**Kick-off: water cooling plate for ASIC miner hashboards**

Mining sites and repair shops that run water-cooled ASIC miners need a spare cooling plate. It is a flat plate, screwed onto the chips of one hashboard, that carries their heat into pumped coolant. We plan for 5,000 a year. Fittings, screws and grease stay with the miner.

**Duty.** Each board gives off 1,900 W continuously. The loop supplies water with 25% glycol at 35 °C and 3 l/min. Chip cases must stay below 65 °C, and the plate may lose at most 0.1 bar. Working pressure is 3.5 bar. The plate must take 10.5 bar at proof test without yielding or leaking.

**Board.** Positions are in mm from the first screw of the middle row, with x towards the tubes.
- There are 25 spring screws, five to a row at 38 pitch. Rows at y = 0, ±46.5 and +94.5 start at x = 0; the row at y = −94.5 starts at x = −10.5.
- Each screw needs a 6 mm hole and an 8.5 mm wide spring seat, 10 mm above the chips. It presses with 30 N and is driven from the back.
- Locating pins need 5 mm holes at (160, −94.5) and (−9, 94.5).
- The chips stand in twelve rows, 7 mm wide at 15.5 pitch, symmetric about y = 0, from x = 0 to 145. Small parts in 7 mm bands between the rows stand up to 0.8 mm above the chips.
- The greased contact face must be flat within 0.1 mm.

**Tubes.** Both arrive at one edge, at y = ±83, with female G1/4 push-in fittings that seal by a flat washer. Fitters tighten them to as much as 12 Nm. A hand may lean on a fitting with 200 N, 50 mm out from the plate's edge.

**Limits.** 230 × 220 × 17 mm with ports, and 1.2 kg dry.

## Design

**What 1,900 W and 10.5 bar ask for**

At 3 l/min the coolant carries about 0.051 kg/s, so it warms by 1,900 / (0.051 × 3,950) = 9.4 K and leaves at about 44 °C. That leaves some 20 K for the step from coolant to chip case.

Four lanes of bare channel, each 34.5 × 150 mm, offer 0.0207 m² under the chips. Even at a generous 1,000 W/m²K the cover would stand 1,900 / (1,000 × 0.0207) = 92 K above the coolant. A deeper lane, up to the 17 mm limit, adds no area there and slows the flow. The plate needs fins.

Proof pressure is 1.05 MPa. Over about 25,000 mm² of coolant cavity it pushes the two faces apart with 26 kN, so they must be tied together all over and not only round the rim.

**Four lanes between the screws**

The three inner screw rows cross the coolant area, so each gets a solid wall 12 mm wide. A 6 mm hole then keeps 3 mm of land on each side. The walls leave four lanes, 34.5 mm wide, and the tubes line up with the outer two.

Running all four lanes in parallel would bring the coolant out at the far end, and a return passage would take width from the chips. Two lanes out and two back would lower the loss, but nothing would keep the split even. In series, every lane gets the full flow. The fins should lose about 0.05 bar that way, which the budget allows. Each wall therefore stops short at one end, rounded about its last screw hole, and the coolant turns there.

**Folded fins instead of milled ones**

Each lane holds a folded insert of 0.25 mm 3003 brazing sheet: 35 fins at 1 mm pitch, 150 mm long. The gaps are 0.75 mm wide and about 9.35 mm high. Milling them from solid would need a cutter twelve diameters long.

One insert wets 34 × 2 × 9.35 × 150 = 95,000 mm². Flow through it is 50,000 mm³/s / (34 × 0.75 × 9.35 mm²) = 0.21 m/s. I estimate the cover at about 6 K above the coolant. The fins also tie the faces together, at 1.05 × 1 / 0.25 = 4 MPa away from their ends.

**Closing it: one vacuum braze**

A screwed cover with a gasket would need its own screws and a seal in lands only 3 mm wide round the board's holes. Friction stir welding needs wider lands too, and it would leave the fins loose. Vacuum brazing joins rim, walls, fins and ports in one run and suits 5,000 a year.

It limits the alloys. Body and cover are 6063, which regains about 120 MPa when quenched and aged after the braze. The same volume in copper would weigh about 3 kg.

**Body and cover**

The body is 194 × 182 × 12 mm, milled from plate. Common die-casting alloys would start to melt at the brazing heat of about 590 °C. All lanes open to the chip side and have 4.5 mm inside corners. They are 9.5 mm deep under the fins and 8.5 mm in the turns, and the steps keep the inserts in place. The back is 2.5 mm thick over the fins.

The outer screw rows sit in flanges 4 mm thick, which bring the width to 199 mm. The spring seats leave 2.5 mm of flange below them. With 30 N at 3.5 mm from the body's side, that section sees 105 / (8.5 × 2.5² / 6) = 12 MPa.

The cover is laser cut from sheet. Twelve strips, 7.5 mm wide and 1 mm high, touch the chips, and the 8 mm grooves between them clear the small parts by 0.2 mm. The cover is 3 mm thick at the strips and 2 mm elsewhere. Its weakest place is the turn at the port end, where up to 20.5 mm is unsupported if the insert has slid 0.5 mm away: 1.05 × 20.5² / (2 × 2²) = 55 MPa.

**Ports in a 15 mm plate**

The fittings are female, so the plate needs male G1/4 threads, 13.157 mm across. Cutting them on the body would mean a longer blank and two threads on a large, off-centre workpiece. Two stubs turned from 6061 bar are simpler and stronger.

Each stub sits in a socket 11 mm wide and 9 mm deep, its axis 7 mm below the back. The body is 12 mm thick, so a 2 mm pad underneath makes the socket wall 1.5 mm both above and below, behind the chamfers at its mouth. The pads end flush with the cover's grooves, 1 mm clear of the chip plane. The thread lies 0.4 mm inside the back, so the body can lie flat on its back in the furnace.

The stub's tip is a 0.04 mm press fit that centres and holds it. Behind the tip a groove takes a ring of filler wire, which feeds a 6 mm lap.

**Bought parts**

The finished plate contains none. Filler foil and wire are consumables.

**Order of assembly**

1. Mill the body, cut the cover, fold the fins, turn the stubs, and clean them all.
2. Fit the filler rings and press both stubs home.
3. With the body on its back, lay in the four inserts, then the foil, then the cover, located by two pins in screw-hole positions.
4. Clamp, draw the pins, braze, quench and age.
5. Plug the ports, skim the back and drill the holes. Mill the strips and skim the chip face last, so that braze distortion is cut away.
6. Flush, proof test, leak test with helium, dry and cap.

**Check against the brief**

- **Chip cases below 65 °C:** estimated near 55 °C; to be tested.
- **Loss of 0.1 bar:** estimated at 0.08 bar, of which 0.03 is in ports and turns; to be tested.
- **Water with 25% glycol:** not shown. Aluminium needs a corrosion inhibitor in it; the buyer must say which the loop carries.
- **10.5 bar proof:** 55 MPa in the cover against about 120 MPa. Met by calculation; every plate is proof and leak tested.
- **Screws, seats and pins:** met, with 25 seats 10 mm above the chips and two 5 mm pin holes.
- **Spring load:** met, 12 MPa in the flange against about 120.
- **Small parts:** met, 0.2 mm clear.
- **Flat within 0.1 mm:** to be measured after the last skim.
- **G1/4 fittings at y = ±83:** met, with 9.6 mm of full thread and a faced end.
- **12 Nm:** the spigot, 10.9 mm outside and 6.8 mm inside, has a torsional modulus of 216 mm³, so it sees 56 MPa in shear against about 98. The socket, taken as an 11 × 14 mm tube of 333 mm³, sees 36 against about 69. To be tested on brazed samples.
- **200 N at 50 mm:** 10,000 / 108 = 93 MPa in the spigot against about 170, and 10,000 / 167 = 60 MPa in the socket against about 120. To be tested likewise.
- **Size:** met, 208.5 × 199 × 15 mm within 230 × 220 × 17.
- **Mass:** met, about 0.9 kg against 1.2.
- **5,000 a year:** the processes suit it; capacity is still to be confirmed.

**Trade-offs I accept, and two open points**

- The inlet jet favours the seven or so fin gaps in front of it and leaves the others in that lane short. It happens in the coldest lane, where I estimate a cost of about 0.5 K.
- 6061 has little or no margin below its melting range at the brazing heat, so furnace control matters. Open: handbooks put its first melting at 582 °C, so the stubs must change to 6063, where 93 and 56 MPa stand against about 120 and 69, or a cooler braze must be proved.
- The pins do not key the plate. Turned round, it still drops onto them, but the ten flange screws miss by 9.5 mm and the ports face away from the tubes.
- The port axis is 8 mm above the chips, so a fitting more than 16 mm across reaches below the chip plane and must sit clear of the board. Open: the buyer must be asked where the board ends.

design.py (build123d, millimetres) builds the pieces and their assembly, and ends with product, the parts list, where each made piece names the folder of its shop programs. Its other words: bodies: what moves as one, the first standing still; joins: how the copies of a body hold; order: each copy with the way it comes from, and how far; part_of: the larger machine; yearly: how many are made in a year; spec: the ratings, loads, sizes and flows of such a product; tools: tool points with their payload.

FILE: design.py
"""Vacuum-brazed aluminium water cooling plate for one ASIC miner hashboard."""
from build123d import *


# Body
LENGTH, WIDTH, THICK = 194, 182, 12
EDGE_BREAK, FLANGE_BREAK = 0.5, 0.3
FLANGE_SPAN, FLANGE_STEP, FLANGE_THICK = 199, 3.5, 4  # the step under the flanges is as wide as the one above
FLANGE_CLIP = 8  # corners at the closed end
NOTCH_LENGTH, NOTCH_WIDTH = 4, 9.5  # corners at the port end
CORNER_R = 4.5  # all milled inside corners

# Fixing holes: the hashboard's own pattern, with seats for the springs of its screws
HOLE_PITCH, HOLES_IN_ROW = 38, 5
ROW_PITCH, ROWS = 46.5, 3
FIRST_HOLE, FIRST_FRONT_HOLE = 21.5, 11  # from the closed end
FLANGE_ROW = 94.5
HOLE_D, SEAT_D, SEAT_DEPTH = 6, 8.5, 5
PIN_D, PIN_X = 5, 84.5

# Port stubs: G1/4 A male to ISO 228; the fitting's washer seals on the end face
THREAD_D, THREAD_ROOT_D, THREAD_PITCH = 13.157, 11.445, 1.337
PORT_Y, PORT_DROP, BORE_D = 83, 7, 6.8  # the axis lies PORT_DROP under the back
STUB_LENGTH, STUB_CHAMFER = 14.5, 1
NECK_D, NECK_LENGTH = 11.4, 3
SOCKET_D, SOCKET_DEPTH, LEAD_CHAMFER, BRAZE_PLAY = 11, 9, 0.3, 0.1
PILOT_LENGTH, PILOT_PRESS = 1.5, 0.04  # the spigot's tip is pressed home, and centres and holds the stub in the furnace
RING_GROOVE_D, RING_GROOVE_WIDTH = 8.8, 1.2  # takes a ring of 1 mm filler wire, which feeds the gap out to the mouth
PAD_LENGTH, PAD_Y = 11, 75  # a pad under each socket makes its wall as thick below as above

# Cover, on the chip side
COVER_THICK, COVER_PLAY, COVER_SETBACK = 3, 0.3, 1
STRIPS, STRIP_HEIGHT, GROOVE = 12, 1, 8  # one contact strip for each row of chips

# Coolant path: four finned lanes in series, with a wall under each row of holes
WALL, LAND, LANE_DEPTH, INLET_HEADER = 12, 4, 9.5, 10
FINS, FIN_PITCH, FIN_THICK, FIN_LENGTH = 35, 1, 0.25, 150
FIN_STOP, FIN_PLAY = 1, 1  # the floor steps up at both ends of each insert
FIN_CRUSH = 0.1  # the fins are folded proud, so that the cover still presses them once their cladding melts

END_X = LENGTH / 2
UNDER_Z = COVER_THICK
TOP_Z = UNDER_Z + THICK
PORT_Z = TOP_Z - PORT_DROP
FLANGE_Z = TOP_Z - FLANGE_STEP
PAD_X, PAD_HEIGHT = END_X - PAD_LENGTH, 2 * PORT_DROP - THICK
SPIGOT_D, PILOT_D = SOCKET_D - BRAZE_PLAY, SOCKET_D + PILOT_PRESS
COVER_X = END_X - COVER_SETBACK
LANE_WIDTH, TURN_DEPTH = ROW_PITCH - WALL, LANE_DEPTH - FIN_STOP
LANE_END, PORT_LANE_END = COVER_X - LAND, PAD_X - LAND
PASSAGE_DEPTH = END_X - PORT_LANE_END + CORNER_R
FIN_SPAN, FIN_HEIGHT = (FINS - 1) * FIN_PITCH, LANE_DEPTH + FIN_CRUSH
FIN_X = PORT_LANE_END - INLET_HEADER - FIN_LENGTH / 2
STRIP_PITCH = ROW_PITCH * (ROWS + 1) / STRIPS

ROW_YS = [(i - (ROWS - 1) / 2) * ROW_PITCH for i in range(ROWS)]
LANE_YS = [(i - ROWS / 2) * ROW_PITCH for i in range(ROWS + 1)]
PORT_YS = [-PORT_Y, PORT_Y]
HOLE_XS = [FIRST_HOLE - END_X + i * HOLE_PITCH for i in range(HOLES_IN_ROW)]
FIELD_HOLES = [(x, y) for y in ROW_YS for x in HOLE_XS]
FRONT_HOLES = [(x - FIRST_HOLE + FIRST_FRONT_HOLE, -FLANGE_ROW) for x in HOLE_XS]
BACK_HOLES = [(x, FLANGE_ROW) for x in HOLE_XS]
FIXING_HOLES = FRONT_HOLES + FIELD_HOLES + BACK_HOLES
PIN_HOLES = [(PIN_X, -FLANGE_ROW), (-PIN_X, FLANGE_ROW)]


def both_sides(*front):
    """The corners of an outline that is symmetric about the x axis."""
    return [*front, *[(x, -y) for x, y in reversed(front)]]


def blank_outline():
    """Body and flanges, before the port corners are notched."""
    side = FLANGE_SPAN / 2
    with BuildSketch() as blank:
        Polygon(*both_sides((-END_X, FLANGE_CLIP - side), (FLANGE_CLIP - END_X, -side), (END_X, -side)), align=None)
    return blank.sketch


def body_outline():
    with BuildSketch() as outline:
        add(blank_outline())
        with Locations(both_sides((END_X - NOTCH_LENGTH + NOTCH_WIDTH, -FLANGE_SPAN / 2))):
            RectangleRounded(2 * NOTCH_WIDTH, 2 * NOTCH_WIDTH, CORNER_R, mode=Mode.SUBTRACT)
    return outline.sketch


def pad_outlines(grow=0):
    """Both port pads, running out past the corners of the body."""
    with BuildSketch() as pads:
        with Locations(both_sides((END_X, -WIDTH / 2))):
            RectangleRounded(2 * (PAD_LENGTH + grow), WIDTH - 2 * (PAD_Y - grow), CORNER_R + grow)
    return pads.sketch


def cover_outline():
    with BuildSketch() as outline:
        Rectangle(2 * COVER_X, WIDTH - 2 * COVER_PLAY)
        add(pad_outlines(COVER_PLAY), mode=Mode.SUBTRACT)
    return outline.sketch


def channel_outline():
    """The serpentine: each wall grows from one end and stops round its last hole."""
    side = LANE_YS[-1] + LANE_WIDTH / 2
    with BuildSketch() as channel:
        Polygon(*both_sides((-LANE_END, -side), (PORT_LANE_END, -side), (PORT_LANE_END, ROW_YS[0]), (LANE_END, ROW_YS[0])), align=None)
        for y, tip, root in zip(ROW_YS, (HOLE_XS[0], HOLE_XS[-1], HOLE_XS[0]), (END_X, -END_X, END_X)):
            with Locations(((tip + root) / 2, y)):
                SlotCenterToCenter(abs(root - tip), WALL, mode=Mode.SUBTRACT)
        fillet(channel.vertices().filter_by(lambda v: abs(v.X) > PORT_LANE_END - LAND / 2), CORNER_R)
    return channel.sketch


def fin_seat_outline():
    """The cutter runs on along both walls, so that the insert's square corners lie free."""
    with BuildSketch() as seat:
        Rectangle(FIN_LENGTH + FIN_PLAY, LANE_WIDTH)
        with GridLocations(0, LANE_WIDTH - 2 * CORNER_R, 1, 2):
            SlotCenterToCenter(FIN_LENGTH + FIN_PLAY, 2 * CORNER_R)
    return seat.sketch


def make_body():
    with BuildPart() as body:
        with BuildSketch(Plane.XY.offset(UNDER_Z)):
            add(body_outline())
        extrude(amount=THICK)

        # Port pads
        with BuildSketch(Plane.XY.offset(UNDER_Z)):
            add(body_outline())
            add(pad_outlines(), mode=Mode.INTERSECT)
        extrude(amount=-PAD_HEIGHT)

        # Steps above and below the flanges
        with BuildSketch(Plane.YZ):
            with Locations((0, PORT_Z)):
                Rectangle(WIDTH, THICK + PAD_HEIGHT)
            with Locations((0, FLANGE_Z - FLANGE_THICK / 2)):
                Rectangle(FLANGE_SPAN, FLANGE_THICK)
        extrude(amount=END_X, both=True, mode=Mode.INTERSECT)
        chamfer(body.edges().filter_by(lambda e: abs(e.center().Y) > FLANGE_SPAN / 2 - FLANGE_BREAK).filter_by(Axis.X), FLANGE_BREAK)

        # Spring seats, fixing holes and locating holes
        with Locations(Plane.XY.offset(TOP_Z)):
            with Locations(FIXING_HOLES):
                CounterBoreHole(HOLE_D / 2, SEAT_D / 2, SEAT_DEPTH)
            with Locations(PIN_HOLES):
                Hole(PIN_D / 2)
        chamfer(body.faces().sort_by(Axis.Z)[-1].edges(), EDGE_BREAK)

        # Channel and the seats of the fin inserts
        with BuildSketch(Plane.XY.offset(UNDER_Z)):
            add(channel_outline())
        extrude(amount=TURN_DEPTH, mode=Mode.SUBTRACT)
        with BuildSketch(Plane.XY.offset(UNDER_Z + TURN_DEPTH)):
            with Locations([(FIN_X, y) for y in LANE_YS]):
                add(fin_seat_outline())
        extrude(amount=FIN_STOP, mode=Mode.SUBTRACT)

        # Port sockets, drilled through into the outer lanes
        with Locations(Plane.YZ.offset(END_X)):
            with Locations([(y, PORT_Z) for y in PORT_YS]):
                CounterSinkHole(SOCKET_D / 2, SOCKET_D / 2 + LEAD_CHAMFER, SOCKET_DEPTH, 90)
                Hole(BORE_D / 2, PASSAGE_DEPTH)
    return body.part


def make_cover():
    with BuildPart() as cover:
        with BuildSketch(Plane.XY.offset(STRIP_HEIGHT)):
            add(cover_outline())
            with Locations(FIELD_HOLES):
                Circle(HOLE_D / 2, mode=Mode.SUBTRACT)
        extrude(amount=COVER_THICK - STRIP_HEIGHT)

        # Contact strips, as long as the fins over them; the small parts of the board lie between
        with BuildSketch():
            with Locations((FIN_X, 0)), GridLocations(0, STRIP_PITCH, 1, STRIPS):
                Rectangle(FIN_LENGTH, STRIP_PITCH - GROOVE)
        extrude(amount=STRIP_HEIGHT)
    return cover.part


def make_fin_insert():
    """Square-folded strip; its crests are brazed to cover and body, and tie them together."""
    with BuildPart() as insert:
        with BuildSketch(Plane.XZ):
            with Locations([(i * FIN_PITCH, FIN_HEIGHT / 2) for i in range(FINS)]):
                Rectangle(FIN_THICK, FIN_HEIGHT)
            crest_zs = (FIN_HEIGHT - FIN_THICK / 2, FIN_THICK / 2)
            with Locations([((i + 0.5) * FIN_PITCH, crest_zs[i % 2]) for i in range(FINS - 1)]):
                Rectangle(FIN_PITCH, FIN_THICK)
        extrude(amount=-FIN_LENGTH)
    return insert.part


def make_port_stub():
    bore, pilot, spigot, neck, crest = BORE_D / 2, PILOT_D / 2, SPIGOT_D / 2, NECK_D / 2, THREAD_D / 2
    groove, groove_z = RING_GROOVE_D / 2, PILOT_LENGTH - SOCKET_DEPTH
    with BuildPart() as stub:
        with BuildSketch(Plane.XZ):
            Polygon((bore, -SOCKET_DEPTH), (pilot - LEAD_CHAMFER, -SOCKET_DEPTH), (pilot, LEAD_CHAMFER - SOCKET_DEPTH), (pilot, groove_z),
                    (groove, groove_z), (groove, groove_z + RING_GROOVE_WIDTH), (spigot, groove_z + RING_GROOVE_WIDTH),
                    (spigot, 0), (neck, neck - spigot), (neck, NECK_LENGTH), (crest, NECK_LENGTH + crest - neck),
                    (crest, STUB_LENGTH - STUB_CHAMFER), (crest - STUB_CHAMFER, STUB_LENGTH), (bore, STUB_LENGTH), align=None)
        revolve(axis=Axis.Z)
    return stub.part


if __name__ == "__main__":
    body, cover, insert, stub = make_body(), make_cover(), make_fin_insert(), make_port_stub()
    assembly = Compound(children=[
        Location((0, 0, 0)) * body,  # Body-1
        Location((0, 0, 0)) * cover,  # Cover-1
        *[Location((FIN_X + FIN_LENGTH / 2, y - FIN_SPAN / 2, UNDER_Z - FIN_CRUSH / 2), (0, 0, 90)) * insert for y in LANE_YS],  # Fin insert
        *[Location((END_X, y, PORT_Z), (0, 90, 0)) * stub for y in PORT_YS],  # Port stub
    ])

# Bought as T6 and softened by the braze; a forced-air quench and ageing bring 6063 back to 120 MPa and 6061 to 170
ALLOY, STUB_ALLOY, FIN_ALLOY = "aluminium 6063-T6", "aluminium 6061-T6", "aluminium 3003 brazing sheet"
INSERTS = [f"Fin insert-{i + 1}" for i in range(len(LANE_YS))]
STUBS = ["Port stub-1", "Port stub-2"]
WATTS, LITRES_A_MINUTE, BAR = 1900, 3, 3.5
DROP_BAR = 0.1  # at most; the fins lose about 0.05, ports and turns 0.03
SPRING_NEWTONS = 30  # each spring screw
HAND_NEWTONS, FITTING_REACH = 200, 50  # a hand on the end of a fitting
FITTING_NM, SPANNER = 12, 150  # a G1/4 push-in fitting's greatest torque (the stub yields at 21), as a pull on a spanner
MOUTH_X = END_X + STUB_LENGTH - STUB_CHAMFER

product = {
    "name": "ASIC miner water cooling plate",
    "yearly": 5000,
    "part_of": "water-cooled ASIC miner",
    "pieces": {
        "Body": {"folder": "body", "material": ALLOY, "finish": "aluminium"},
        "Cover": {"folder": "cover", "material": ALLOY, "finish": "aluminium"},
        "Fin insert": {"folder": "fin_insert", "material": FIN_ALLOY, "finish": "aluminium"},
        "Port stub": {"folder": "port_stub", "material": STUB_ALLOY, "finish": "aluminium",
                      "threads": [{"male": True, "d": THREAD_D, "pitch": THREAD_PITCH, "from": [0, 0, STUB_LENGTH], "to": [0, 0, NECK_LENGTH]}]},
    },
    "bodies": {"plate": ["Body-1", "Cover-1", *INSERTS, *STUBS]},
    # One vacuum braze; its filler (one foil over lands and crests alike, the fins' cladding, a ring in each stub's groove) is no piece
    "joins": [["Cover-1", "Body-1", "braze"],
              *[[insert, face, "braze"] for insert in INSERTS for face in ("Body-1", "Cover-1")],
              *[[stub, "Body-1", how] for stub in STUBS for how in ("press", "braze")]],
    # Stacked and clamped with the body on its back, the cover on two pins in its fixing holes; then brazed, quenched and aged,
    # drilled, milled on the chip side, flushed, proved at 3 x BAR and leak-tested with helium
    "order": [{"group": "brazed plate", "steps": [
                  {"put": ["Body-1"]},
                  {"put": STUBS, "from": [1, 0, 0], "travel": 2 * SOCKET_DEPTH},
                  {"put": INSERTS, "from": [0, 0, -1], "travel": 2 * THICK},
                  {"put": ["Cover-1"], "from": [0, 0, -1], "travel": THICK}]},
              {"put": ["@brazed plate"]}],
    "spec": {
        "size": [LENGTH + STUB_LENGTH, FLANGE_SPAN, TOP_Z],
        "grams": 900,
        "watts": WATTS,
        "mates": [[stub, "G1/4"] for stub in STUBS],
        # Drained and uncoupled, it slides out with its hashboard; the board's spring screws are undone on the bench
        "swap": {"pull": [1, 0, 0], "grip": "Body-1", "tools": True},
        "loop": {"of": "PG25", "lpm": LITRES_A_MINUTE, "bar": BAR, "inlet": 35, "drop_bar": DROP_BAR},
        "flows": [{"of": "PG25", "bar": BAR, "lpm": LITRES_A_MINUTE, "bore": BORE_D,
                   "in": [MOUTH_X, -PORT_Y, PORT_Z], "out": [MOUTH_X, PORT_Y, PORT_Z]}],
        "loads": [{"in": "Body-1", "bar": BAR},
                  {"on": "Body-1", "newtons": len(FIXING_HOLES) * SPRING_NEWTONS, "way": [0, 0, -1]},
                  {"on": STUBS[0], "newtons": HAND_NEWTONS, "way": [0, 0, -1], "at": [END_X + FITTING_REACH, -PORT_Y, PORT_Z]},
                  {"on": STUBS[1], "newtons": 1000 * FITTING_NM / SPANNER, "way": [0, 0, -1], "at": [MOUTH_X, PORT_Y + SPANNER, PORT_Z]}],
    },
}
